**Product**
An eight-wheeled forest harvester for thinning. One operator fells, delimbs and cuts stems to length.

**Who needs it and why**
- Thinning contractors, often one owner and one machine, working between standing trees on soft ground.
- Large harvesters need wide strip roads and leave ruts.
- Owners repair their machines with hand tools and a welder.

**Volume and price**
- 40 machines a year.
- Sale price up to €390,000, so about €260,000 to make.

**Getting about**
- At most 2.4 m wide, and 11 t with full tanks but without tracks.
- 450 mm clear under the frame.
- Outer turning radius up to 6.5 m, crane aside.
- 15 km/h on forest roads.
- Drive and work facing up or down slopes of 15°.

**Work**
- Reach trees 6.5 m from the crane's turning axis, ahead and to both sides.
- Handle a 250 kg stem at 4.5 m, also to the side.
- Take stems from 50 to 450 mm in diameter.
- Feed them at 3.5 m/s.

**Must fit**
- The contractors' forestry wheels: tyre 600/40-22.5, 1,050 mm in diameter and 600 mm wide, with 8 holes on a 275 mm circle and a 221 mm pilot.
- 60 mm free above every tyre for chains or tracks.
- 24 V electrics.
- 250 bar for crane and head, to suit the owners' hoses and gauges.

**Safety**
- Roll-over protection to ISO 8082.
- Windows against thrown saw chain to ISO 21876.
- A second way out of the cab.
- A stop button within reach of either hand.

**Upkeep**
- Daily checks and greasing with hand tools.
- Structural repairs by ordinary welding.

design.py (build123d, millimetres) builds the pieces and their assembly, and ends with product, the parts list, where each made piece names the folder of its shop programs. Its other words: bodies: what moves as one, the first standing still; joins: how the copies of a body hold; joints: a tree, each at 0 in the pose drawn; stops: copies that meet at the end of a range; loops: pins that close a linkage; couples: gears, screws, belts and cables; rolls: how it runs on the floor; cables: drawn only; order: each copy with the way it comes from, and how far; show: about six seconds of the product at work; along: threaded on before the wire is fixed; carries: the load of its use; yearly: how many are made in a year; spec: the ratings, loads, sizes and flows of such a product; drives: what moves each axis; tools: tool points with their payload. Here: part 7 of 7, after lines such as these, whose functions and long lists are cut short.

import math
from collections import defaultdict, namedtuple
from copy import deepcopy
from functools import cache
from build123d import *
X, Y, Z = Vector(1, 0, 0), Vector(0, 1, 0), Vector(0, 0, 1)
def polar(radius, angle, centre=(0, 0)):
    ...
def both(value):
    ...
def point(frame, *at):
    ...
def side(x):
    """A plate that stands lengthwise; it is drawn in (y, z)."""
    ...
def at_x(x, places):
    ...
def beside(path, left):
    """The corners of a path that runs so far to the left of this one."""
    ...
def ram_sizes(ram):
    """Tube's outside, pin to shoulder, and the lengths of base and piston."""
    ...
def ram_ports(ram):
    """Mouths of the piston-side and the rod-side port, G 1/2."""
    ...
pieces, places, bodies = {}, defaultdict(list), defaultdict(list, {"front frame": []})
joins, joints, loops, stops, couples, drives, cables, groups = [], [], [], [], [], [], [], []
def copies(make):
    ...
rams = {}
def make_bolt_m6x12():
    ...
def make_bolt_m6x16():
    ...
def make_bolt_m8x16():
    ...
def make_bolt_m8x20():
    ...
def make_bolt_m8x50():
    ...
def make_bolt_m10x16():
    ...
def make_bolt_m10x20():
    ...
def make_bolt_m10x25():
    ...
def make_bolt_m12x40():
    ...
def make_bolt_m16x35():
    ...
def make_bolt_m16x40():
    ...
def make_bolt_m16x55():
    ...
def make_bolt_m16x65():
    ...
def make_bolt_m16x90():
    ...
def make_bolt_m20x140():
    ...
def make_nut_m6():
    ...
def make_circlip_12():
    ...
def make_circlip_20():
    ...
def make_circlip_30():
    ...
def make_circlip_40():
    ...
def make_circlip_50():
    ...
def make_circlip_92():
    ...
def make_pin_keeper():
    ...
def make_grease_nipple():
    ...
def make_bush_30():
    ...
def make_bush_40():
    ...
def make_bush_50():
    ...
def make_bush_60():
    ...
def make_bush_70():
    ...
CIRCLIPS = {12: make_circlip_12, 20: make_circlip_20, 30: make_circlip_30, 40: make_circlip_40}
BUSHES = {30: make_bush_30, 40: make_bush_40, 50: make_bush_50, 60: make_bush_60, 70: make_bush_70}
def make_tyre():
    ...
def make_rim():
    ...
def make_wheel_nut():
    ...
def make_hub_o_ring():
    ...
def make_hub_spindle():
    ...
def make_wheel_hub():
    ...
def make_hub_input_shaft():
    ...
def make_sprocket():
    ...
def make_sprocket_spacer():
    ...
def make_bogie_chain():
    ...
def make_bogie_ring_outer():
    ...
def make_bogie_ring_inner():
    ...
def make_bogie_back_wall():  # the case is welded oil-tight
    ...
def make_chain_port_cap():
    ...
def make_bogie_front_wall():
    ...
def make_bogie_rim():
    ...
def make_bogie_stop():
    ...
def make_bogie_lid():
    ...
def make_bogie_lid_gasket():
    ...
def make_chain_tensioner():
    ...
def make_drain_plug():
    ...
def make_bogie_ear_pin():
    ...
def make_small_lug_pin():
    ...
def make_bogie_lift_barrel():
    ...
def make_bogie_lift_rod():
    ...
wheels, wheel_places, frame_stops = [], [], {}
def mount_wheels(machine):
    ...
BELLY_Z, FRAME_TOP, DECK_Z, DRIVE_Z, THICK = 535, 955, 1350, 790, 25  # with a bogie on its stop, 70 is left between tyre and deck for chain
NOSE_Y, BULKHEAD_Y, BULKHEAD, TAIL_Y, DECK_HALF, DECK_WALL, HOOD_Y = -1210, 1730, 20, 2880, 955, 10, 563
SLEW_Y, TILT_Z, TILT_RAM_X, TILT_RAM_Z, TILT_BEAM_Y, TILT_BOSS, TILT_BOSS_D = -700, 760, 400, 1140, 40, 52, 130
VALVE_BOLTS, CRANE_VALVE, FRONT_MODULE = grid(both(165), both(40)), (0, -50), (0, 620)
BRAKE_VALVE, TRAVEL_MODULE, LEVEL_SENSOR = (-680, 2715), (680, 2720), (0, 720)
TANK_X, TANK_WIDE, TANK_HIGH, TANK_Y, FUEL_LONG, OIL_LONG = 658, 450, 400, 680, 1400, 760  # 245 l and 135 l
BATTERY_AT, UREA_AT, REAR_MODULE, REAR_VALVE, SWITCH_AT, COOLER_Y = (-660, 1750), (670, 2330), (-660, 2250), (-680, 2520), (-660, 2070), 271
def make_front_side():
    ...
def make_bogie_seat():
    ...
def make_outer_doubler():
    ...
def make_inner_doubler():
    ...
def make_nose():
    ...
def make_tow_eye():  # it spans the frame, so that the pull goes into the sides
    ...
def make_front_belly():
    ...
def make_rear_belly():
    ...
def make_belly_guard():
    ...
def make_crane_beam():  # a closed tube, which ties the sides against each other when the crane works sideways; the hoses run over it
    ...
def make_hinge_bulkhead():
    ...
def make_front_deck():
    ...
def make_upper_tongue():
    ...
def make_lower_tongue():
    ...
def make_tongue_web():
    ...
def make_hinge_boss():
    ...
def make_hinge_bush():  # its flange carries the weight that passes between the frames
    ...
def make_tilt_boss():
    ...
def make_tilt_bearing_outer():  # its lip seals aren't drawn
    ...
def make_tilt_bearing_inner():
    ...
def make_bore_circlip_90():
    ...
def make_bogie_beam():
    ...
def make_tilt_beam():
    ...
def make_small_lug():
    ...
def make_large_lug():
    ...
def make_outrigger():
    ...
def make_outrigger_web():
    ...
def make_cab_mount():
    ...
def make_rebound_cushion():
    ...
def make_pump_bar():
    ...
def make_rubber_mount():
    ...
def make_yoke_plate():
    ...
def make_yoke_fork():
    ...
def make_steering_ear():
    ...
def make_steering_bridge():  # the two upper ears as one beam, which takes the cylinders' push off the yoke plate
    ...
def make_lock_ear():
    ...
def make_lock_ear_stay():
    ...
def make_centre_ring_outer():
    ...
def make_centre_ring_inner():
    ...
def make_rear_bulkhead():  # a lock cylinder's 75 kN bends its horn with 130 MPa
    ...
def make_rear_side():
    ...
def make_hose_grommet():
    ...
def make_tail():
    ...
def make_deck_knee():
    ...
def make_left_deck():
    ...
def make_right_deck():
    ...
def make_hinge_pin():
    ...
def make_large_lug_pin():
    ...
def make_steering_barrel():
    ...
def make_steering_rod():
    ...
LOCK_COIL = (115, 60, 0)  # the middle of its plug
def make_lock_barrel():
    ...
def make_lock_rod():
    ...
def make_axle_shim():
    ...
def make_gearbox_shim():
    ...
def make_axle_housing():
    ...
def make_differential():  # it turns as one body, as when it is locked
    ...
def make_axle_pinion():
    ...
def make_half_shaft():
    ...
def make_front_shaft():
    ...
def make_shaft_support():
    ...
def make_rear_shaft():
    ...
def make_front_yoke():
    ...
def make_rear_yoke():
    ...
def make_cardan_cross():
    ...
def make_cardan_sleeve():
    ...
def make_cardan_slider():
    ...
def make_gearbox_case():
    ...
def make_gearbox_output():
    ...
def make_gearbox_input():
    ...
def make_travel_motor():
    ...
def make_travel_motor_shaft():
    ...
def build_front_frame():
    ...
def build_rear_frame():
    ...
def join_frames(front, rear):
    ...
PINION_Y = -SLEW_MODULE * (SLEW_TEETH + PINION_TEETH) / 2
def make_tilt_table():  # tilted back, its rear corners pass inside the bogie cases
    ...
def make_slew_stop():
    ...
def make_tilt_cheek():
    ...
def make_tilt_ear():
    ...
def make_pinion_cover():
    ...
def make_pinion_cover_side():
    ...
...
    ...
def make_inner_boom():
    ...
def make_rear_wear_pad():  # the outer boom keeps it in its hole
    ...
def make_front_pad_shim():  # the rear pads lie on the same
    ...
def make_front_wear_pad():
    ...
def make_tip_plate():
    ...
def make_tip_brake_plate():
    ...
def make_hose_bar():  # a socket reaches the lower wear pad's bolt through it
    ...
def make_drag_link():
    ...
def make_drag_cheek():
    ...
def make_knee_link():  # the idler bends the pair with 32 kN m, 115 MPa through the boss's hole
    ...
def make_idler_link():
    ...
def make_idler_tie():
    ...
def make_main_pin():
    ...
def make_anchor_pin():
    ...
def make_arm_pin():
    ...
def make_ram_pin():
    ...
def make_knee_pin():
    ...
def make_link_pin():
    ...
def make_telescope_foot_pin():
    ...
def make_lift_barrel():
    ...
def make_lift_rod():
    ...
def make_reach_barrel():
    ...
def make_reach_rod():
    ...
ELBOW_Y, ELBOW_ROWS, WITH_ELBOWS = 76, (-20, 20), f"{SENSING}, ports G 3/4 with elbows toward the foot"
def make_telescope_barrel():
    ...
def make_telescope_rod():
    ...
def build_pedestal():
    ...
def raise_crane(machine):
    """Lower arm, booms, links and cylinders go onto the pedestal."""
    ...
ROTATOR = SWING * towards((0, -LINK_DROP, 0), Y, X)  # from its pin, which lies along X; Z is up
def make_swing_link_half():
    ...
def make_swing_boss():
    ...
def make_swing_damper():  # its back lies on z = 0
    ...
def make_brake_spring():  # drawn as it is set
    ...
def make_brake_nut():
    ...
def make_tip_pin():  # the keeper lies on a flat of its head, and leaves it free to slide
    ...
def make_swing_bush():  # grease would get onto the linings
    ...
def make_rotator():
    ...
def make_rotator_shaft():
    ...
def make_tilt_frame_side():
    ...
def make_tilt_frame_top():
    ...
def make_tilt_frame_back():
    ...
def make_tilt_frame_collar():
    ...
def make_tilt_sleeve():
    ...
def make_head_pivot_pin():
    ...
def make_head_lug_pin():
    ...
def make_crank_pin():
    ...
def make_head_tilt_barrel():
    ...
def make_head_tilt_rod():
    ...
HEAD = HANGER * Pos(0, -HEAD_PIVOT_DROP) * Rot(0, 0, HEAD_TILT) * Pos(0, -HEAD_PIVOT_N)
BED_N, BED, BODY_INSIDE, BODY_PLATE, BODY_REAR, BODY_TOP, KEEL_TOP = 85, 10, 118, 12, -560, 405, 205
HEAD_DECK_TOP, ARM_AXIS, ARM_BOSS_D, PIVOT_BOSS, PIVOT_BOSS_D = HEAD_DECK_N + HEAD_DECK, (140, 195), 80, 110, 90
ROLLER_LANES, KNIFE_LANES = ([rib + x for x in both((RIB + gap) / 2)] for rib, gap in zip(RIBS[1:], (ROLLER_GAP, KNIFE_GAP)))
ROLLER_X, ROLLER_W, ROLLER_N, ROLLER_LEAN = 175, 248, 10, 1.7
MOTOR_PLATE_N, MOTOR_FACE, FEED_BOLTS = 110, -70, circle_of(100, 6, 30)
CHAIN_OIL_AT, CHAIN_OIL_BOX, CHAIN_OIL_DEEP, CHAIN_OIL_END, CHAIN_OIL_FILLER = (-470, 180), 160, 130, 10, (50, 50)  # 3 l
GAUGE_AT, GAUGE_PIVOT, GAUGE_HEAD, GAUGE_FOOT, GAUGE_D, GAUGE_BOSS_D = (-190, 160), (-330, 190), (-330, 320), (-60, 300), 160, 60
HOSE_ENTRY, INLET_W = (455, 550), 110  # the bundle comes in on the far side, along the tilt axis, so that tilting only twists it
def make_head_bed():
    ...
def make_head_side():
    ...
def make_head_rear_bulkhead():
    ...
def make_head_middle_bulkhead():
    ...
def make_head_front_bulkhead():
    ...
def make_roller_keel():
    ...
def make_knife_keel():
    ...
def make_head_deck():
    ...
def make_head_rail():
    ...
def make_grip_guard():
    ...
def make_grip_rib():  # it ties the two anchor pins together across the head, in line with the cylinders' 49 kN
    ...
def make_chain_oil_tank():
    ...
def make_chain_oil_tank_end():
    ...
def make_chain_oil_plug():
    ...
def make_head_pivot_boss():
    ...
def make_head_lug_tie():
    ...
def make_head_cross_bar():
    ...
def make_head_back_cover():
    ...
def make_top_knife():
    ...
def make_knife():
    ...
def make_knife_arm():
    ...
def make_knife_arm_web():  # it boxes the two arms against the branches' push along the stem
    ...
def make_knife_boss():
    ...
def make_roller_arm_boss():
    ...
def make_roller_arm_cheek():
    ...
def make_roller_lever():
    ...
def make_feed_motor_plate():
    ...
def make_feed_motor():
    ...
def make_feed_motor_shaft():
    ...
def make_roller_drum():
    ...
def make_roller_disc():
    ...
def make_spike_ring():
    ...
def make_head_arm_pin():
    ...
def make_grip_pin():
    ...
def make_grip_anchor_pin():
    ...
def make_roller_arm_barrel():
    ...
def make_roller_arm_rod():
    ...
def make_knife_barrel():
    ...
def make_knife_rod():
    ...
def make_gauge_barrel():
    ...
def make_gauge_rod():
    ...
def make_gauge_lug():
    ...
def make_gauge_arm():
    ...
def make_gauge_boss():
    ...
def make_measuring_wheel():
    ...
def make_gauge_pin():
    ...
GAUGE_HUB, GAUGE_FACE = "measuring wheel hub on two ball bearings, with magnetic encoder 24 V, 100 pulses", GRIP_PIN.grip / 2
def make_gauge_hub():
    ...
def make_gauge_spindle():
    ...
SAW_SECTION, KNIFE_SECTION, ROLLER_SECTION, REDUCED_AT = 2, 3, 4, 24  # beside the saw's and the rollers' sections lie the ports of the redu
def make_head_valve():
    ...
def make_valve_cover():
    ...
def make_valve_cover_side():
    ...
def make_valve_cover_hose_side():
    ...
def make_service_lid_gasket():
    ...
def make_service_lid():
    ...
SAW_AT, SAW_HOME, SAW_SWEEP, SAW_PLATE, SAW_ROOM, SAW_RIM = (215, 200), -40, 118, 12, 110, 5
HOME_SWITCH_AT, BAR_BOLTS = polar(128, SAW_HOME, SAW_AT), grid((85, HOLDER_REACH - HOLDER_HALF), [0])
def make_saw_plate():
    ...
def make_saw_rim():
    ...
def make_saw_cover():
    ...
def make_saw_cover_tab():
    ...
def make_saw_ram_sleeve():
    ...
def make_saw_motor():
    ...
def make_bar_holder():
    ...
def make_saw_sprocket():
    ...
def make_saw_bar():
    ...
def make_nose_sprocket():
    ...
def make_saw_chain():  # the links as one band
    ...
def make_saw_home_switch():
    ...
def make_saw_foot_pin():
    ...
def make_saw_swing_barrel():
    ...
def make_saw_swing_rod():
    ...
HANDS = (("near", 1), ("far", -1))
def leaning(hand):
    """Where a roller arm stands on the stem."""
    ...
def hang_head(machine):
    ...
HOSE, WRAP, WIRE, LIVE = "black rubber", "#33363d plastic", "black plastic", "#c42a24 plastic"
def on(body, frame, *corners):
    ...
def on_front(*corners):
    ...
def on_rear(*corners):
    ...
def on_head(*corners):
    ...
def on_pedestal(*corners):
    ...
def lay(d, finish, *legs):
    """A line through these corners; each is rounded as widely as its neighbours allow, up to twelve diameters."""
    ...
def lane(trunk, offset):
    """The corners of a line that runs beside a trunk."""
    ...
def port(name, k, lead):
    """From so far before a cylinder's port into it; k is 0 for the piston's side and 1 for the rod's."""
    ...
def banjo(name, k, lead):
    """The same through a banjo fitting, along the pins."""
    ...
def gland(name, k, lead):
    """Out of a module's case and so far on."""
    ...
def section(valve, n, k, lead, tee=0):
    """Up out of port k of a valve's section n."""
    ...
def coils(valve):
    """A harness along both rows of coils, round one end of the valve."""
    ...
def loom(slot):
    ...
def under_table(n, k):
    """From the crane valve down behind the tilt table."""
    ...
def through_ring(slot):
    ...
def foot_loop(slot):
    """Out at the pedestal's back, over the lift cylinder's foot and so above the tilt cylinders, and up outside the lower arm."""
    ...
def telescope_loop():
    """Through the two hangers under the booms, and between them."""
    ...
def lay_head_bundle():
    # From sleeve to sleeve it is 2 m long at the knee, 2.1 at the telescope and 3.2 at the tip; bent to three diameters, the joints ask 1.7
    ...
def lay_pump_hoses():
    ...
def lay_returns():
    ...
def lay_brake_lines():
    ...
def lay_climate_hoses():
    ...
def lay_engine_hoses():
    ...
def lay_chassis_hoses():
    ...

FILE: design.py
def lay_crane_hoses():
    boom = lambda *corners: on("main boom", CRANE * MAIN, *corners)
    outer = lambda *corners: on("outer boom", CRANE * OUTER, *corners)
    for k in (0, 1):
        y = PINION_Y + 12 - 24 * k
        lay(14, HOSE, under_table(0, k), on("tilt base", Pos(0, SLEW_Y), (-160, -100, 830), (-160, y, 800), (-51, y, 800)))
        for word, hand in (("left", 1), ("right", -1)):
            lay(12, HOSE, section("crane", 5, k, 160 + 15 * k, 6 * hand), port(f"{word} tilt", 1 - k, 45 + 15 * k))
        over = on("lift barrel", rams["lift"][1], (440, 150, 105), (590, 141.5, 0)) if k else on_pedestal((-420, 1780, 105))  # the rod side's hose keeps under the drag link's foot
        lay(25, HOSE, under_table(1, k), through_ring(k), on_pedestal((-150, 1450, 100)), over, port("lift", k, (150, 67)[k]))
        lay(20, HOSE, under_table(2, k), through_ring(2 + k), foot_loop(k), on("main boom", CRANE, (200 + 170 * k, 2480 + 480 * k, -120)), port("reach", 1 - k, 80))
    for row, (z, shift) in enumerate(zip(PIPE_ROWS, PIPE_STAGGER)):
        (n, k), d, (low, high) = divmod(row, 2), (28, 22, 16, 16)[row], (x + shift for x in PIPE_X)
        lay(d, HOSE, under_table(3 + n, k), through_ring(4 + row), foot_loop(2 + row), boom((PIPE_X[0] - 170, PIPE_Y, z), (low, PIPE_Y, z)))
        start = boom((high, PIPE_Y, z), (PIPE_X[1] + 100 - 30 * n, PIPE_Y, z))
        if n == 0:
            elbow = TELESCOPE_FOOT + ram_ports(TELESCOPE_RAM)[k][0] - 18, OUTER_AXIS + ELBOW_Y, ELBOW_ROWS[k]
            lay(d, HOSE, start, boom((3100, 200, 160 + 28 * k)), outer((-300, 100, 170 + 28 * k), (-230, 400, 200 + 28 * k), (-150 + 30 * k, 480, 60 + 28 * k), (-100 + 20 * k, *elbow[1:]), elbow))
        else:  # beside the bundle, along the hose bar, and in a loop of their own to the rotator
            aside = HANGER_R + 10 + 17 * k
            lay(d, HOSE, start, boom((3000, 300 - 20 * k, 250), (3200, 300, 330 + aside)), outer((-190, 130, 350 + aside), (180, 70, 260 + aside), (620, 50, aside)),
                lane(telescope_loop(), point(CRANE, 0, 0, aside) - CRANE.position), rotator_loop(aside, 50 * k - 25))


def rotator_loop(aside, y):
    return on("inner boom", CRANE * INNER, (2450, BAR_Y, aside), (2850, BAR_Y, aside)) + on("rotator", ROTATOR, (-220, y - 440, -170), (-370, y - 380, -380), (-250, y, -160), (-135, y, -160))

def feed_port(word, hand, x, w):
    """Out over the roller arm's boss, below the tilt frame's sweep, and down into the motor."""
    return on_head((x - 10, 252, hand * ARM_AXIS[0])) + on(f"{word} roller arm", leaning(hand), (x, 250, hand * w), (x, MOTOR_PLATE_N + 30, hand * w))


def under_grips(name, k, hand, aside=None, beyond=False):
    """Forward under the grip cylinders to a banjo: straight, or so far aside of the keel and then across."""
    end = banjo(name, k, 32 * (hand if beyond else -hand))
    x, n, w = point(HEAD.inverse(), end[0].at)
    if aside is None:
        return on_head((125, n, w), (165, n, w)) + end
    return on_head((min(125, x - 66), KEEL_TOP + 13, -hand * aside), (x - 30 * k, KEEL_TOP + 13, -hand * aside)) + end


def lay_head_hoses():
    entry_x, entry_n = HOSE_ENTRY
    for d, x, n in ((38, -22, 0), (44, 19, 0), (12, -6, 30)):  # pressure, return and load sense
        lay(d, HOSE, on_head(*[(entry_x + x, entry_n + n, w) for w in (-90, INLET_W)]))
    for k in (0, 1):
        lead = 78 + 20 * k
        out = lambda n, s, tee=0: section("head", n, k, lead, tee) + on_head((s, HEAD_DECK_TOP + PORT_Z + lead, SECTIONS[n] + tee))
        for (word, hand), n in zip(HANDS, (5, 0)):
            s = ROLLER_X + 12 - 24 * k
            lay(22, HOSE, out(n, s - 65), on_head((s - 35, 256, hand * 30)), feed_port(word, hand, s, ROLLER_W))
            lay(10, HOSE, out(1, 100, 6 * hand), on_head((-100, 650 + 20 * k, hand * 110)), port(f"{word} head tilt", 1 - k, 50))
            lay(10, HOSE, out(ROLLER_SECTION, 130 + 12 * hand - 12 * k, -6 * hand), under_grips(f"{word} roller arm", k, hand, None if k else 30))
            lay(10, HOSE, out(KNIFE_SECTION, 130 + 12 * hand - 12 * k, -6 * hand), under_grips(f"{word} knife", k, hand, (45, 18)[k] if hand < 0 or not k else None, hand > 0 and not k))
        lay(10, HOSE, out(ROLLER_SECTION, 90, REDUCED_AT), on_head((90, 360, 45 + 15 * k), (-20, 376, 45 + 15 * k)), port("gauge", 1 - k, 23 + 5 * k))  # it presses the wheel on by drawing in
        s, w = -457 - 26 * k, -45 - 25 * k
        lay(25, HOSE, out(SAW_SECTION, 120), on_head((118, 368, w), (-340, 375, w), (s, 305, -30), (s, 305, 150), (s, *polar(55, -32, SAW_AT[::-1]))))
        lay(10, HOSE, out(SAW_SECTION, 95, REDUCED_AT), on_head((95, 352, -88 - 10 * k), (-430, 376, -88 - 10 * k), (-510, 343, -36 - 10 * k), (-608, 343, -36 - 10 * k)), port("saw swing", k, 26 + 8 * k))
    drain = lambda w: on_head((entry_x - 18, entry_n + 28, -90), (entry_x - 18, entry_n + 28, -30), (360, 614, w / 2), (70, 614, w))  # the motors' case oil, into the bundle's drain line
    for word, hand in HANDS:
        lay(10, HOSE, drain(hand * 70), on_head((130, 256, hand * 70)), feed_port(word, hand, ROLLER_X, ROLLER_W + 20))
    x, n = CHAIN_OIL_AT
    lay(10, HOSE, drain(-20), on_head((70, 378, -20), (30, 378, -20), (-400, 378, -20), (x, 324, 20), (x, 324, SAW_AT[0]), (x, SAW_AT[1] + 55, SAW_AT[0])))
    tank = -BODY_INSIDE - BODY_PLATE - CHAIN_OIL_DEEP / 2
    lay(8, HOSE, on_head((x, n - CHAIN_OIL_BOX / 2 + 5, tank), (x, n + CHAIN_OIL_BOX / 2, tank), (x, 292, tank), (x, 280, 160), (x, *polar(55, -20, SAW_AT[::-1]))))  # chain oil, from the tank's bottom


def lay_supply():
    x, switch, top, (first, second) = BATTERY_AT[0], SWITCH_AT[1], DECK_Z + BATTERY[2] + POST_HIGH, BATTERIES
    pole = lambda battery, post: [point(battery, *post, BATTERY[2] + POST_HIGH + z) for z in (0, 55)]
    lay(14, WIRE, on_rear(*pole(first, MINUS_POST), (-470, 1600, top + 100), (-300, 1600, top + 100), (-300, 1600, 1480), (-170, 1600, 1480)))  # 0 V, to the block
    lay(14, LIVE, on_rear(*pole(first, PLUS_POST), *pole(second, MINUS_POST)[::-1]))  # 12 V
    lay(14, LIVE, on_rear(*pole(second, PLUS_POST), (x, switch - 90, top + 55), (x, switch - 90, DECK_Z + 35), (x, switch - 40, DECK_Z + 35)))  # 24 V, to the main switch
    lay(14, LIVE, on_rear((x + 34, switch - 20, DECK_Z + 35), (-300, switch - 20, DECK_Z + 35), (-230, 1990, 1450), (-230, 1880, 1450)))
    lay(10, LIVE, on_rear((-210, 1880, 1470), (-210, 1950, 1470), (-225, 2010, 1560), (-225, 2080, 1560)))
    low = DECK_Z + GLAND_Z
    lay(12, WIRE, gland("rear", 1, 0)[:1], on_rear((x, switch + 40, low)))
    lay(12, WIRE, on_rear((x + 34, switch + 32, low), (-415, switch + 32, low - 15), (-415, 2298, low - 15), (-250, 2298, 1440), (250, 2298, 1440), (490, 2298, low), (500, TRAVEL_MODULE[1] - 170, low)), gland("travel", 1, 90)[::-1])
    out = lambda z: on_rear((x + 34, switch + 15, z), (-260, switch + 15, z), (-195, switch + 15, z), (-195, 2030, 1130))
    lay(14, WIRE, out(DECK_Z + 25), loom(8)[2:], on_front((GLANDS[0], 440, 880)), gland("front", 0, 100)[::-1])
    lay(16, WIRE, out(DECK_Z + 45), loom(10)[2:7], on_front((*CABLE_HOLE, 1060), (*CABLE_HOLE, 1200), (FUSE_BOX_AT[0] - 100, FUSE_BOX_AT[1], 1172)))
    lay(12, WIRE, on_front((FUSE_BOX_AT[0] - 100, FUSE_BOX_AT[1] - 35, 1172), (175, FUSE_BOX_AT[1] - 35, 1172), (175, 1140, 1172)), gland("cab", 0, 80)[::-1])


def lay_frame_harness():
    (x, y), top, low, high = REAR_MODULE, DECK_Z + TANK_TOP + PORT_THICK, DECK_Z + GLAND_Z, DECK_Z + COIL_Z + 22
    lay(8, WIRE, gland("rear", 0, 45), on_rear((x - 160, y - 125, low), (x - 160, 2370, high), (x + 170, 2370, high)), coils("chassis")[::-1])
    lay(8, WIRE, gland("front", 2, 40), on_front((60, 400, 1037), (60, 180, 1037), (200, 100, 1037), (200, CRANE_VALVE[1] + 72, 1037)), coils("crane"))
    lay(10, WIRE, gland("front", 1, 60), on_front((20, 400, 990), (110, 300, 900), (135, 200, 895)))  # into the head's bundle
    out = gland("rear", 2, 45) + on_rear((-550, y - 125, low), (-470, y - 125, low + 14))
    travel = gland("travel", 0, 45) + on_rear((480, TRAVEL_MODULE[1] - 125, low), (450, 2315, 1440), (-440, 2315, 1440))  # across, over the engine's pulley
    ahead = travel + on_rear((-440, y - 125, 1440))
    lay(8, WIRE, ahead, on_rear((-300, 2000, 1450), (-300, 1300, 1490), (-45, 1250, 1465)))  # pump control
    lay(8, WIRE, ahead, on_rear((-225, 2080, low + 9), (-235, 2000, 1170), (-240, 1250, 1170), (-130, 1140, 1070), (-68, 1140, 1070)))  # travel motor
    lay(8, WIRE, travel, on_rear((-460, 2340, 1560), (-460, BRAKE_VALVE[1] - 22, 1560), *[(BRAKE_VALVE[0] + 128, BRAKE_VALVE[1] - 22, z) for z in (1560, DECK_Z + 140)]))
    for way in (((-330, 2050, 1640), (-130, 2050, 1640)),  # engine
                ((-450, 2000, 1660), (-500, 1450, top + 115), *[(x, TANK_Y + OIL_LONG - PORT_INSET, top + 75) for x in (-540, 46 - TANK_X)]),  # oil level
                ((-400, 2345, 1440), (UREA_AT[0] - 135, 2345, 1440)),  # urea pump
                ((-400, 2335, 1460), (400, 2335, 1460), (420, 2050, top + 25), (TANK_X, 2020, top + 25), (TANK_X, TANK_Y + FUEL_LONG - PORT_INSET + 35, top + 25))):
        lay(8, WIRE, out, on_rear(*way))
    (x, z), (hole_x, hole_z) = TAIL_LAMPS[-1], TAIL_WIRES[-1]
    for hand, start in ((1, gland("travel", 2, 60) + on_rear((640, 2560, 1700))), (-1, out + on_rear((-450, 2400, 1700), (-480, 2450, hole_z)))):
        way = ((hole_x, TAIL_Y - 150, hole_z), (hole_x, TAIL_Y + 30, hole_z), (hole_x, TAIL_Y + 30, z + 39))
        lay(8, WIRE, start, on_rear(*[(hand * u, v, w) for u, v, w in way]))
        lay(8, WIRE, on_rear(*[(hand * u, TAIL_Y + 30, z + 39) for u in (TAIL_LAMPS[-2][0], x)]))
    for word, hand in (("left", 1), ("right", -1)):  # the frame locks' coils
        plug = on(f"{word} lock barrel", rams[f"{word} lock"][1], Vector(LOCK_COIL) - X * 150, LOCK_COIL)
        lay(6, WIRE, ahead, on_rear((-370, 2000, 1480), (-370, 1380, 1490), (-340, 700, 1530), (-200, 620, 1440), (-200, 480, 1420), (hand * 430, 420, 1420)), plug)


def lay_crane_harness():
    """The CAN line to the crane's sensors; those of telescope and rotator branch off the head's bundle."""
    def sensor(name, lead):
        size, at = rams[name]
        tube, x = ram_sizes(size)[0], ram_ports(size)[0][0] + 35
        return on(f"{name} barrel", at, (x, tube / 2 + lead, 0), (x, tube / 2, 0))

    out, (x, y), z = gland("front", 1, 40), LEVEL_SENSOR, FRAME_TOP + 20
    lay(6, WIRE, out, on_front((145, 500, z + 15), (145, y, z), (x + 32, y, z)))
    ahead = out + on_front((90, 400, 1060), (90, 160, 1060), (215, 20, 1060))
    lay(6, WIRE, ahead, on_front((260, -100, 1240)), sensor("left tilt", 45))
    under = ahead + on_front((215, -190, 1060), (215, -200, 810), (60, -470, 810))
    lay(6, WIRE, under, on("tilt base", Pos(0, SLEW_Y), (90, -100, 810), (0, PINION_Y + 150, 820), (0, PINION_Y + 78, 820)))
    lay(6, WIRE, under, through_ring(-1), on_pedestal((-150, 1450, 100), (-390, 1685, 90)), sensor("lift", 70))
    lay(6, WIRE, under, through_ring(8), foot_loop(6), on("main boom", CRANE, (200, 2500, -120)), sensor("reach", 80))
    lay(6, WIRE, on("outer boom", CRANE * OUTER, (760, 50), (500, 80, 150), (150, 430, 150), (-70, 430, 44), (-70, 366, 44), (130, 366, 44)), sensor("telescope", 59))
    lay(6, WIRE, on("inner boom", CRANE * INNER, (2300, HANGERS[1][1] - HANGER_DROP)), rotator_loop(58, 0))


def lay_cab_harness():
    low, dash = FLOOR_TOP + 6, side(0) * DASH
    out = gland("cab", 1, 70) + on_front((260, 1060, low), (240, 950, low))
    for x in SCREENS:
        foot = point(dash, SCREEN_AT - 90, -24, 1.6 * x)
        lay(8, WIRE, out, on_front((foot.X, 860, low), (foot.X, 510, low), (foot.X, 510, 1540), foot))
    for hand, end in ((1, ((STOP_AT, DASH_CABLES, 1695), point(dash, SCREEN_AT, 43, STOP_AT))), (-1, ((-STOP_AT, DASH_CABLES, 1650), (-STOP_AT, 385, 1760), (-STOP_AT, 360, 1815)))):  # stop button, wiper
        lay(8, WIRE, out, on_front((hand * 320, 820, low), (hand * 320, 490, low), (hand * 320, 470, 1300), (hand * 320, DASH_CABLES, 1400), (hand * STOP_AT, DASH_CABLES, 1500), *end))
    for x, y in PEDALS:
        lay(6, WIRE, out, on_front((x, 800, low + 6), (x, y + 85, low + 6)))
    lay(8, WIRE, out[:-1], on_front((160, 1060, low + 15)))  # seat, with its joysticks and stop buttons
    for end in (((-280, HEATER_AT[1], 1180), (HEATER_AT[0] + 60, HEATER_AT[1], 1180)), ((-480, SOCKET_AT[0], 1180), (-480, *SOCKET_AT), (45 - CAB_HALF, *SOCKET_AT))):
        lay(8, WIRE, out, on_front((-230, 950, low), (-280, 1120, low), *end))
    x, back, lamps = HOOP_X - HOOP / 2 - 8, VISOR_Y[0] + LAMP_DEEP + 4, VISOR_Z - 5 - LAMP_HIGH / 2
    lay(8, WIRE, gland("cab", 2, 60), on_front((480, 1160, 1172), (480, FUSE_BOX_AT[1] - 35, 1172), (FUSE_BOX_AT[0] + 100, FUSE_BOX_AT[1] - 35, 1172)))  # CAN
    pillar = on_front((FUSE_BOX_AT[0] + 100, FUSE_BOX_AT[1], 1172), (x - 40, FUSE_BOX_AT[1], 1172), (x, 1640, 1172), *at_x(x, beside(HOOP_PATH, -40)[4:2:-1]))
    lay(10, WIRE, pillar, on_front((x - 20, 1100, 2920), (380, 1100, 2920)))  # climate unit
    roof = pillar + on_front((x - 20, ANTENNA_AT[1] - 60, 2900), (0, ANTENNA_AT[1] - 60, 2900), (0, ANTENNA_AT[1] - 60, 3005))
    for hand in (1, -1):
        end = hand * (VISOR_HALF - LAMP_DEEP - 4)
        lay(8, WIRE, roof, on_front((hand * 50, back, lamps), (end, back, lamps), (end, VISOR_Y[1] - 20, lamps)))
    edge = [point(side(0) * REAR_SLOPE, ROOF_LAMP_AT - LAMP_HIGH / 2 - 4, 50, x) for x in both(520)]
    lay(8, WIRE, roof, on_front((0, 1080, 2985), (-540, 1150, 2972), (-560, 1330, 2972), (-570, 1480, 2900), edge[0] - X * 50, edge[1]))


def lay_head_harness():
    top = HEAD_DECK_TOP + PORT_Z + 92
    lay(6, WIRE, gland("head", 1, 18), on_head((374, HOSE_ENTRY[1] - 30, 0), *[(HOSE_ENTRY[0], HOSE_ENTRY[1] - 30, w) for w in (0, -90)]))
    lay(6, WIRE, gland("head", 2, 14), on_head((378, 411, 182), (372, 465, 182)), coils("head")[1:])
    out = gland("head", 0, 14) + on_head((376, 440, -48), (376, top, -48), (80, top, -48), (80, 376, -108), (-100, 386, -108))
    lay(6, WIRE, out, on_head((-150, 385, 100)), on("gauge arm", HEAD, (*GAUGE_AT, 104), (*GAUGE_AT, GAUGE_FACE + 55)))
    lay(6, WIRE, out, on_head((-440, 386, -108), (-520, 327, -40), (-584, 327, -40), (-584, 345, 60), (-582, 320, HOME_SWITCH_AT[0]), (-582, HOME_SWITCH_AT[1] + 20, HOME_SWITCH_AT[0])))
    for (word, hand), x in zip(HANDS, KNIFE_LANES):  # potentiometers
        lay(6, WIRE, out[:-2], on_head(*[(along, KEEL_TOP + 13, -hand * 70) for along in (80, x)]), on(f"{word} knife barrel", HEAD, (x, 260, -hand * 70)))


def lay_lines():
    for part in (lay_head_bundle, lay_pump_hoses, lay_returns, lay_brake_lines, lay_climate_hoses, lay_engine_hoses, lay_chassis_hoses, lay_crane_hoses, lay_head_hoses,
                 lay_supply, lay_frame_harness, lay_crane_harness, lay_cab_harness, lay_head_harness):
        part()


# ---------------------------------------------------------------- The machine, from the base out

machine, rear = build_front_frame(), build_rear_frame()
fill_deck(rear)
fit_hood(rear)
join_frames(machine, rear)
mount_cab(machine)
fit_tilt_base(machine, build_pedestal())
raise_crane(machine)
hang_head(machine)
mount_wheels(machine)
lay_lines()


def crane_pose(lift, reach):
    """With the swing at which the head hangs plumb."""
    return {"lift": lift, "reach": reach, "sway": 0, "swing": round(reach - lift - knee_angle(reach) + knee_angle(), 1)}


def grip(rollers, knives):
    return {f"{word} {name}": angle for word, _ in HANDS for name, angle in (("roller arm", rollers), ("knife", knives))}


if __name__ == "__main__":
    assembly = Compound(children=[
        *copies(make_bolt_m6x12),  # Bolt m6x12
        *copies(make_bolt_m6x16),  # Bolt m6x16
        *copies(make_bolt_m8x16),  # Bolt m8x16
        *copies(make_bolt_m8x20),  # Bolt m8x20
        *copies(make_bolt_m8x50),  # Bolt m8x50
        *copies(make_bolt_m10x16),  # Bolt m10x16
        *copies(make_bolt_m10x20),  # Bolt m10x20
        *copies(make_bolt_m10x25),  # Bolt m10x25
        *copies(make_bolt_m12x40),  # Bolt m12x40
        *copies(make_bolt_m16x35),  # Bolt m16x35
        *copies(make_bolt_m16x40),  # Bolt m16x40
        *copies(make_bolt_m16x55),  # Bolt m16x55
        *copies(make_bolt_m16x65),  # Bolt m16x65
        *copies(make_bolt_m16x90),  # Bolt m16x90
        *copies(make_bolt_m20x140),  # Bolt m20x140
        *copies(make_nut_m6),  # Nut m6
        *copies(make_circlip_12),  # Circlip 12
        *copies(make_circlip_20),  # Circlip 20
        *copies(make_circlip_30),  # Circlip 30
        *copies(make_circlip_40),  # Circlip 40
        *copies(make_circlip_50),  # Circlip 50
        *copies(make_circlip_92),  # Circlip 92
        *copies(make_pin_keeper),  # Pin keeper
        *copies(make_grease_nipple),  # Grease nipple
        *copies(make_bush_30),  # Bush 30
        *copies(make_bush_40),  # Bush 40
        *copies(make_bush_50),  # Bush 50
        *copies(make_bush_60),  # Bush 60
        *copies(make_bush_70),  # Bush 70
        *copies(make_tyre),  # Tyre
        *copies(make_rim),  # Rim
        *copies(make_wheel_nut),  # Wheel nut
        *copies(make_hub_o_ring),  # Hub o ring
        *copies(make_hub_spindle),  # Hub spindle
        *copies(make_wheel_hub),  # Wheel hub
        *copies(make_hub_input_shaft),  # Hub input shaft
        *copies(make_sprocket),  # Sprocket
        *copies(make_sprocket_spacer),  # Sprocket spacer
        *copies(make_bogie_chain),  # Bogie chain
        *copies(make_bogie_ring_outer),  # Bogie ring outer
        *copies(make_bogie_ring_inner),  # Bogie ring inner
        *copies(make_bogie_back_wall),  # Bogie back wall
        *copies(make_chain_port_cap),  # Chain port cap
        *copies(make_bogie_front_wall),  # Bogie front wall
        *copies(make_bogie_rim),  # Bogie rim
        *copies(make_bogie_stop),  # Bogie stop
        *copies(make_bogie_lid),  # Bogie lid
        *copies(make_bogie_lid_gasket),  # Bogie lid gasket
        *copies(make_chain_tensioner),  # Chain tensioner
        *copies(make_drain_plug),  # Drain plug
        *copies(make_bogie_ear_pin),  # Bogie ear pin
        *copies(make_small_lug_pin),  # Small lug pin
        *copies(make_bogie_lift_barrel),  # Bogie lift barrel
        *copies(make_bogie_lift_rod),  # Bogie lift rod
        *copies(make_front_side),  # Front side
        *copies(make_bogie_seat),  # Bogie seat
        *copies(make_outer_doubler),  # Outer doubler
        *copies(make_inner_doubler),  # Inner doubler
        *copies(make_nose),  # Nose
        *copies(make_tow_eye),  # Tow eye
        *copies(make_front_belly),  # Front belly
        *copies(make_rear_belly),  # Rear belly
        *copies(make_belly_guard),  # Belly guard
        *copies(make_crane_beam),  # Crane beam
        *copies(make_hinge_bulkhead),  # Hinge bulkhead
        *copies(make_front_deck),  # Front deck
        *copies(make_upper_tongue),  # Upper tongue
        *copies(make_lower_tongue),  # Lower tongue
        *copies(make_tongue_web),  # Tongue web
        *copies(make_hinge_boss),  # Hinge boss
        *copies(make_hinge_bush),  # Hinge bush
        *copies(make_tilt_boss),  # Tilt boss
        *copies(make_tilt_bearing_outer),  # Tilt bearing outer
        *copies(make_tilt_bearing_inner),  # Tilt bearing inner
        *copies(make_bore_circlip_90),  # Bore circlip 90
        *copies(make_bogie_beam),  # Bogie beam
        *copies(make_tilt_beam),  # Tilt beam
        *copies(make_small_lug),  # Small lug
        *copies(make_large_lug),  # Large lug
        *copies(make_outrigger),  # Outrigger
        *copies(make_outrigger_web),  # Outrigger web
        *copies(make_cab_mount),  # Cab mount
        *copies(make_rebound_cushion),  # Rebound cushion
        *copies(make_pump_bar),  # Pump bar
        *copies(make_rubber_mount),  # Rubber mount
        *copies(make_yoke_plate),  # Yoke plate
        *copies(make_yoke_fork),  # Yoke fork
        *copies(make_steering_ear),  # Steering ear
        *copies(make_steering_bridge),  # Steering bridge
        *copies(make_lock_ear),  # Lock ear
        *copies(make_lock_ear_stay),  # Lock ear stay
        *copies(make_centre_ring_outer),  # Centre ring outer
        *copies(make_centre_ring_inner),  # Centre ring inner
        *copies(make_rear_bulkhead),  # Rear bulkhead
        *copies(make_rear_side),  # Rear side
        *copies(make_hose_grommet),  # Hose grommet
        *copies(make_tail),  # Tail
        *copies(make_deck_knee),  # Deck knee
        *copies(make_left_deck),  # Left deck
        *copies(make_right_deck),  # Right deck
        *copies(make_hinge_pin),  # Hinge pin
        *copies(make_large_lug_pin),  # Large lug pin
        *copies(make_steering_barrel),  # Steering barrel
        *copies(make_steering_rod),  # Steering rod
        *copies(make_lock_barrel),  # Lock barrel
        *copies(make_lock_rod),  # Lock rod
        *copies(make_axle_shim),  # Axle shim
        *copies(make_gearbox_shim),  # Gearbox shim
        *copies(make_axle_housing),  # Axle housing
        *copies(make_differential),  # Differential
        *copies(make_axle_pinion),  # Axle pinion
        *copies(make_half_shaft),  # Half shaft
        *copies(make_front_shaft),  # Front shaft
        *copies(make_shaft_support),  # Shaft support
        *copies(make_rear_shaft),  # Rear shaft
        *copies(make_front_yoke),  # Front yoke
        *copies(make_rear_yoke),  # Rear yoke
        *copies(make_cardan_cross),  # Cardan cross
        *copies(make_cardan_sleeve),  # Cardan sleeve
        *copies(make_cardan_slider),  # Cardan slider
        *copies(make_gearbox_case),  # Gearbox case
        *copies(make_gearbox_output),  # Gearbox output
        *copies(make_gearbox_input),  # Gearbox input
        *copies(make_travel_motor),  # Travel motor
        *copies(make_travel_motor_shaft),  # Travel motor shaft
        *copies(make_tilt_table),  # Tilt table
        *copies(make_slew_stop),  # Slew stop
        *copies(make_tilt_cheek),  # Tilt cheek
        *copies(make_tilt_ear),  # Tilt ear
        *copies(make_pinion_cover),  # Pinion cover
        *copies(make_pinion_cover_side),  # Pinion cover side
        *copies(make_slew_ring_gear),  # Slew ring gear
        *copies(make_slew_ring_race),  # Slew ring race
        *copies(make_slew_pinion),  # Slew pinion
        *copies(make_slew_drive),  # Slew drive
        *copies(make_slew_drive_shaft),  # Slew drive shaft
        *copies(make_tilt_pin),  # Tilt pin
        *copies(make_crane_tilt_barrel),  # Crane tilt barrel
        *copies(make_crane_tilt_rod),  # Crane tilt rod
        *copies(make_valve_driver_board),  # Valve driver board
        *copies(make_module_case),  # Module case
        *copies(make_module_lid),  # Module lid
        *copies(make_board_screw),  # Board screw
        *copies(make_lid_screw),  # Lid screw
        *copies(make_engine),  # Engine
        *copies(make_crankshaft),  # Crankshaft
        *copies(make_exhaust_treatment),  # Exhaust treatment
        *copies(make_exhaust_shield),  # Exhaust shield
        *copies(make_turbo_shield),  # Turbo shield
        *copies(make_travel_pump),  # Travel pump
        *copies(make_travel_pump_shaft),  # Travel pump shaft
        *copies(make_head_pump),  # Head pump
        *copies(make_head_pump_shaft),  # Head pump shaft
        *copies(make_crane_pump),  # Crane pump
        *copies(make_crane_pump_shaft),  # Crane pump shaft
        *copies(make_pump_stay),  # Pump stay
        *copies(make_pump_stay_foot),  # Pump stay foot
        *copies(make_cooler),  # Cooler
        *copies(make_fan),  # Fan
        *copies(make_air_cleaner),  # Air cleaner
        *copies(make_fuel_tank_shell),  # Fuel tank shell
        *copies(make_fuel_tank_top),  # Fuel tank top
        *copies(make_oil_tank_shell),  # Oil tank shell
        *copies(make_oil_tank_top),  # Oil tank top
        *copies(make_tank_end),  # Tank end
        *copies(make_tank_flange),  # Tank flange
        *copies(make_suction_stub),  # Suction stub
        *copies(make_case_oil_stub),  # Case oil stub
        *copies(make_tank_baffle),  # Tank baffle
        *copies(make_tank_drain_boss),  # Tank drain boss
        *copies(make_suction_valve),  # Suction valve
        *copies(make_tank_filler),  # Tank filler
        *copies(make_fuel_sender),  # Fuel sender
        *copies(make_return_filter),  # Return filter
        *copies(make_urea_tank),  # Urea tank
        *copies(make_sectional_valve),  # Sectional valve
        *copies(make_chassis_valve),  # Chassis valve
        *copies(make_brake_valve),  # Brake valve
        *copies(make_battery),  # Battery
        *copies(make_battery_strap),  # Battery strap
        *copies(make_battery_frame),  # Battery frame
        *copies(make_main_switch),  # Main switch
        *copies(make_hood_front),  # Hood front
        *copies(make_hood_rear),  # Hood rear
        *copies(make_cooler_duct),  # Cooler duct
        *copies(make_duct_seal),  # Duct seal
        *copies(make_duct_floor),  # Duct floor
        *copies(make_hood_spine),  # Hood spine
        *copies(make_hood_rim),  # Hood rim
        *copies(make_hood_cleat),  # Hood cleat
        *copies(make_strut_lug),  # Strut lug
        *copies(make_strut_pad),  # Strut pad
        *copies(make_hatch),  # Hatch
        *copies(make_hatch_rib),  # Hatch rib
        *copies(make_hatch_keeper),  # Hatch keeper
        *copies(make_hinge_leaf),  # Hinge leaf
        *copies(make_hinge_wing),  # Hinge wing
        *copies(make_latch_body),  # Latch body
        *copies(make_latch_handle),  # Latch handle
        *copies(make_latch_cam),  # Latch cam
        *copies(make_panel_nut),  # Panel nut
        *copies(make_strut_tube),  # Strut tube
        *copies(make_strut_rod),  # Strut rod
        *copies(make_strut_pin),  # Strut pin
        *copies(make_lamp),  # Lamp
        *copies(make_lamp_lens),  # Lamp lens
        *copies(make_cab_hoop),  # Cab hoop
        *copies(make_cab_cross_tube),  # Cab cross tube
        *copies(make_cab_floor),  # Cab floor
        *copies(make_cab_foot),  # Cab foot
        *copies(make_cab_foot_block),  # Cab foot block
        *copies(make_footwell_tube),  # Footwell tube
        *copies(make_wheel_arch),  # Wheel arch
        *copies(make_arch_wall),  # Arch wall
        *copies(make_cab_right_side),  # Cab right side
        *copies(make_cab_left_side),  # Cab left side
        *copies(make_door),  # Door
        *copies(make_door_seal),  # Door seal
        *copies(make_door_rail),  # Door rail

        *copies(make_door_pull),  # Door pull
        *copies(make_door_lug),  # Door lug
        *copies(make_door_strap),  # Door strap
        *copies(make_door_bush),  # Door bush
        *copies(make_door_strut_bracket),  # Door strut bracket
        *copies(make_door_lock),  # Door lock
        *copies(make_door_lock_claw),  # Door lock claw
        *copies(make_door_handle),  # Door handle
        *copies(make_door_striker),  # Door striker
        *copies(make_cab_front),  # Cab front
        *copies(make_cab_back),  # Cab back
        *copies(make_cab_roof),  # Cab roof
        *copies(make_lamp_visor),  # Lamp visor
        *copies(make_visor_post),  # Visor post
        *copies(make_handrail),  # Handrail
        *copies(make_step_hanger),  # Step hanger
        *copies(make_step_tread),  # Step tread
        *copies(make_dash),  # Dash
        *copies(make_windscreen),  # Windscreen
        *copies(make_rear_pane),  # Rear pane
        *copies(make_exit_window_seal),  # Exit window seal
        *copies(make_door_pane),  # Door pane
        *copies(make_seat),  # Seat
        *copies(make_joystick_armrest),  # Joystick armrest
        *copies(make_screen),  # Screen
        *copies(make_stop_button),  # Stop button
        *copies(make_service_socket),  # Service socket
        *copies(make_fuse_box),  # Fuse box
        *copies(make_level_sensor),  # Level sensor
        *copies(make_sheet_grommet),  # Sheet grommet
        *copies(make_floor_grommet),  # Floor grommet
        *copies(make_pedal),  # Pedal
        *copies(make_cab_heater),  # Cab heater
        *copies(make_climate_unit),  # Climate unit
        *copies(make_fresh_air_inlet),  # Fresh air inlet
        *copies(make_antenna),  # Antenna
        *copies(make_wiper_motor),  # Wiper motor
        *copies(make_wiper_spindle),  # Wiper spindle
        *copies(make_wiper_arm),  # Wiper arm
        *copies(make_pedestal_foot),  # Pedestal foot
        *copies(make_pedestal_side),  # Pedestal side
        *copies(make_pedestal_web),  # Pedestal web
        *copies(make_pedestal_gusset),  # Pedestal gusset
        *copies(make_pedestal_collar),  # Pedestal collar
        *copies(make_anchor_sleeve),  # Anchor sleeve
        *copies(make_arm_plate),  # Arm plate
        *copies(make_arm_tie),  # Arm tie
        *copies(make_arm_hub),  # Arm hub
        *copies(make_arm_ram_sleeve),  # Arm ram sleeve
        *copies(make_main_boom),  # Main boom
        *copies(make_main_foot_cheek),  # Main foot cheek
        *copies(make_main_foot_boss),  # Main foot boss
        *copies(make_main_ram_lug),  # Main ram lug
        *copies(make_main_knee_cheek),  # Main knee cheek
        *copies(make_main_idler_boss),  # Main idler boss
        *copies(make_pipe_seat),  # Pipe seat
        *copies(make_pipe_clamp),  # Pipe clamp
        *copies(make_boom_pipe),  # Boom pipe
        *copies(make_outer_boom),  # Outer boom
        *copies(make_outer_cheek),  # Outer cheek
        *copies(make_knee_boss),  # Knee boss
        *copies(make_link_boss),  # Link boss
        *copies(make_collar_side),  # Collar side
        *copies(make_collar_strap),  # Collar strap
        *copies(make_hose_hanger),  # Hose hanger
        *copies(make_hose_saddle),  # Hose saddle
        *copies(make_bundle_sleeve),  # Bundle sleeve
        *copies(make_bundle_clamp),  # Bundle clamp
        *copies(make_inner_boom),  # Inner boom
        *copies(make_rear_wear_pad),  # Rear wear pad
        *copies(make_front_pad_shim),  # Front pad shim
        *copies(make_front_wear_pad),  # Front wear pad
        *copies(make_tip_plate),  # Tip plate
        *copies(make_tip_brake_plate),  # Tip brake plate
        *copies(make_hose_bar),  # Hose bar
        *copies(make_drag_link),  # Drag link
        *copies(make_drag_cheek),  # Drag cheek
        *copies(make_knee_link),  # Knee link
        *copies(make_idler_link),  # Idler link
        *copies(make_idler_tie),  # Idler tie
        *copies(make_main_pin),  # Main pin
        *copies(make_anchor_pin),  # Anchor pin
        *copies(make_arm_pin),  # Arm pin
        *copies(make_ram_pin),  # Ram pin
        *copies(make_knee_pin),  # Knee pin
        *copies(make_link_pin),  # Link pin
        *copies(make_telescope_foot_pin),  # Telescope foot pin
        *copies(make_lift_barrel),  # Lift barrel
        *copies(make_lift_rod),  # Lift rod
        *copies(make_reach_barrel),  # Reach barrel
        *copies(make_reach_rod),  # Reach rod
        *copies(make_telescope_barrel),  # Telescope barrel
        *copies(make_telescope_rod),  # Telescope rod
        *copies(make_swing_link_half),  # Swing link half
        *copies(make_swing_boss),  # Swing boss
        *copies(make_swing_damper),  # Swing damper
        *copies(make_brake_spring),  # Brake spring
        *copies(make_brake_nut),  # Brake nut
        *copies(make_tip_pin),  # Tip pin
        *copies(make_swing_bush),  # Swing bush
        *copies(make_rotator),  # Rotator
        *copies(make_rotator_shaft),  # Rotator shaft
        *copies(make_tilt_frame_side),  # Tilt frame side
        *copies(make_tilt_frame_top),  # Tilt frame top
        *copies(make_tilt_frame_back),  # Tilt frame back
        *copies(make_tilt_frame_collar),  # Tilt frame collar
        *copies(make_tilt_sleeve),  # Tilt sleeve
        *copies(make_head_pivot_pin),  # Head pivot pin
        *copies(make_head_lug_pin),  # Head lug pin
        *copies(make_crank_pin),  # Crank pin
        *copies(make_head_tilt_barrel),  # Head tilt barrel
        *copies(make_head_tilt_rod),  # Head tilt rod
        *copies(make_head_bed),  # Head bed
        *copies(make_head_side),  # Head side
        *copies(make_head_rear_bulkhead),  # Head rear bulkhead
        *copies(make_head_middle_bulkhead),  # Head middle bulkhead
        *copies(make_head_front_bulkhead),  # Head front bulkhead
        *copies(make_roller_keel),  # Roller keel
        *copies(make_knife_keel),  # Knife keel
        *copies(make_head_deck),  # Head deck
        *copies(make_head_rail),  # Head rail
        *copies(make_grip_guard),  # Grip guard
        *copies(make_grip_rib),  # Grip rib
        *copies(make_chain_oil_tank),  # Chain oil tank
        *copies(make_chain_oil_tank_end),  # Chain oil tank end
        *copies(make_chain_oil_plug),  # Chain oil plug
        *copies(make_head_pivot_boss),  # Head pivot boss
        *copies(make_head_lug_tie),  # Head lug tie
        *copies(make_head_cross_bar),  # Head cross bar
        *copies(make_head_back_cover),  # Head back cover
        *copies(make_top_knife),  # Top knife
        *copies(make_knife),  # Knife
        *copies(make_knife_arm),  # Knife arm
        *copies(make_knife_arm_web),  # Knife arm web
        *copies(make_knife_boss),  # Knife boss
        *copies(make_roller_arm_boss),  # Roller arm boss
        *copies(make_roller_arm_cheek),  # Roller arm cheek
        *copies(make_roller_lever),  # Roller lever
        *copies(make_feed_motor_plate),  # Feed motor plate
        *copies(make_feed_motor),  # Feed motor
        *copies(make_feed_motor_shaft),  # Feed motor shaft
        *copies(make_roller_drum),  # Roller drum
        *copies(make_roller_disc),  # Roller disc
        *copies(make_spike_ring),  # Spike ring
        *copies(make_head_arm_pin),  # Head arm pin
        *copies(make_grip_pin),  # Grip pin
        *copies(make_grip_anchor_pin),  # Grip anchor pin
        *copies(make_roller_arm_barrel),  # Roller arm barrel
        *copies(make_roller_arm_rod),  # Roller arm rod
        *copies(make_knife_barrel),  # Knife barrel
        *copies(make_knife_rod),  # Knife rod
        *copies(make_gauge_barrel),  # Gauge barrel
        *copies(make_gauge_rod),  # Gauge rod
        *copies(make_gauge_lug),  # Gauge lug
        *copies(make_gauge_arm),  # Gauge arm
        *copies(make_gauge_boss),  # Gauge boss
        *copies(make_measuring_wheel),  # Measuring wheel
        *copies(make_gauge_pin),  # Gauge pin
        *copies(make_gauge_hub),  # Gauge hub
        *copies(make_gauge_spindle),  # Gauge spindle
        *copies(make_head_valve),  # Head valve
        *copies(make_valve_cover),  # Valve cover
        *copies(make_valve_cover_side),  # Valve cover side
        *copies(make_valve_cover_hose_side),  # Valve cover hose side
        *copies(make_service_lid_gasket),  # Service lid gasket
        *copies(make_service_lid),  # Service lid
        *copies(make_saw_plate),  # Saw plate
        *copies(make_saw_rim),  # Saw rim
        *copies(make_saw_cover),  # Saw cover
        *copies(make_saw_cover_tab),  # Saw cover tab
        *copies(make_saw_ram_sleeve),  # Saw ram sleeve
        *copies(make_saw_motor),  # Saw motor
        *copies(make_bar_holder),  # Bar holder
        *copies(make_saw_sprocket),  # Saw sprocket
        *copies(make_saw_bar),  # Saw bar
        *copies(make_nose_sprocket),  # Nose sprocket
        *copies(make_saw_chain),  # Saw chain
        *copies(make_saw_home_switch),  # Saw home switch
        *copies(make_saw_foot_pin),  # Saw foot pin
        *copies(make_saw_swing_barrel),  # Saw swing barrel
        *copies(make_saw_swing_rod),  # Saw swing rod
    ])

STEM_KG = 250  # a thinning stem of 0.3 m3; to the side it is carried within 5.5 m, and drawn in from further out
pipe_ends = [list(point(places["Boom pipe"][0], 0, 0, z)) for z in both((PIPE_X[1] - PIPE_X[0]) / 2 - 5)]

product = {
    "name": "Eight-wheeled thinning harvester", "yearly": 40,
    "pieces": pieces, "bodies": bodies, "joins": joins, "joints": joints, "loops": loops, "stops": stops, "couples": couples, "drives": drives, "cables": cables,
    "rolls": {"along": [0, -1, 0], "wheels": wheels, "driven_by": "rear left wheel 1"},
    "tools": [{"on": "Head bed-1", "at": list(point(HEAD, ROLLER_X, 0, 0)), "payload_kg": STEM_KG}],
    "carries": [{"on": ["Head bed-1"], "newtons": 10 * STEM_KG}, {"on": ["Seat-1"], "newtons": 1200}],
    "spec": {"grams": 9_850_000, "volts": 24, "flows": [{"of": "hydraulic oil", "bar": 250, "in": pipe_ends[0], "out": pipe_ends[1], "bore": PIPE_D - 2 * PIPE_WALL - 1}]},
    "order": groups + machine.steps,
    "show": [
        {"move": {"travel motor": -4500, "frame roll": 0, "steering": 20, "crane tilt": -3, "slew": 35, **crane_pose(-26, 8), "telescope": 400, "rotator": -100, "head tilt": 55, **grip(36, 78)}, "seconds": 2.2},
        {"move": {**grip(0, 0), "gauge arm": 3}, "seconds": 0.4},
        {"move": {"saw swing": SAW_SWEEP, "saw motor": 1440}, "seconds": 0.6},
        {"move": {"steering": 0, "crane tilt": 0, "slew": 0, **crane_pose(-20, -10), "telescope": 0, "rotator": 0, "head tilt": -30, "saw swing": 0}, "seconds": 1.6},
        {"move": {"near roller": 720, "far roller": 720, "measuring wheel": 1460}, "seconds": 0.8, "steady": True},
        {"move": {"saw swing": SAW_SWEEP, "saw motor": 2880}, "seconds": 0.5},
        {"move": {"saw swing": 0}, "seconds": 0.3}],
}
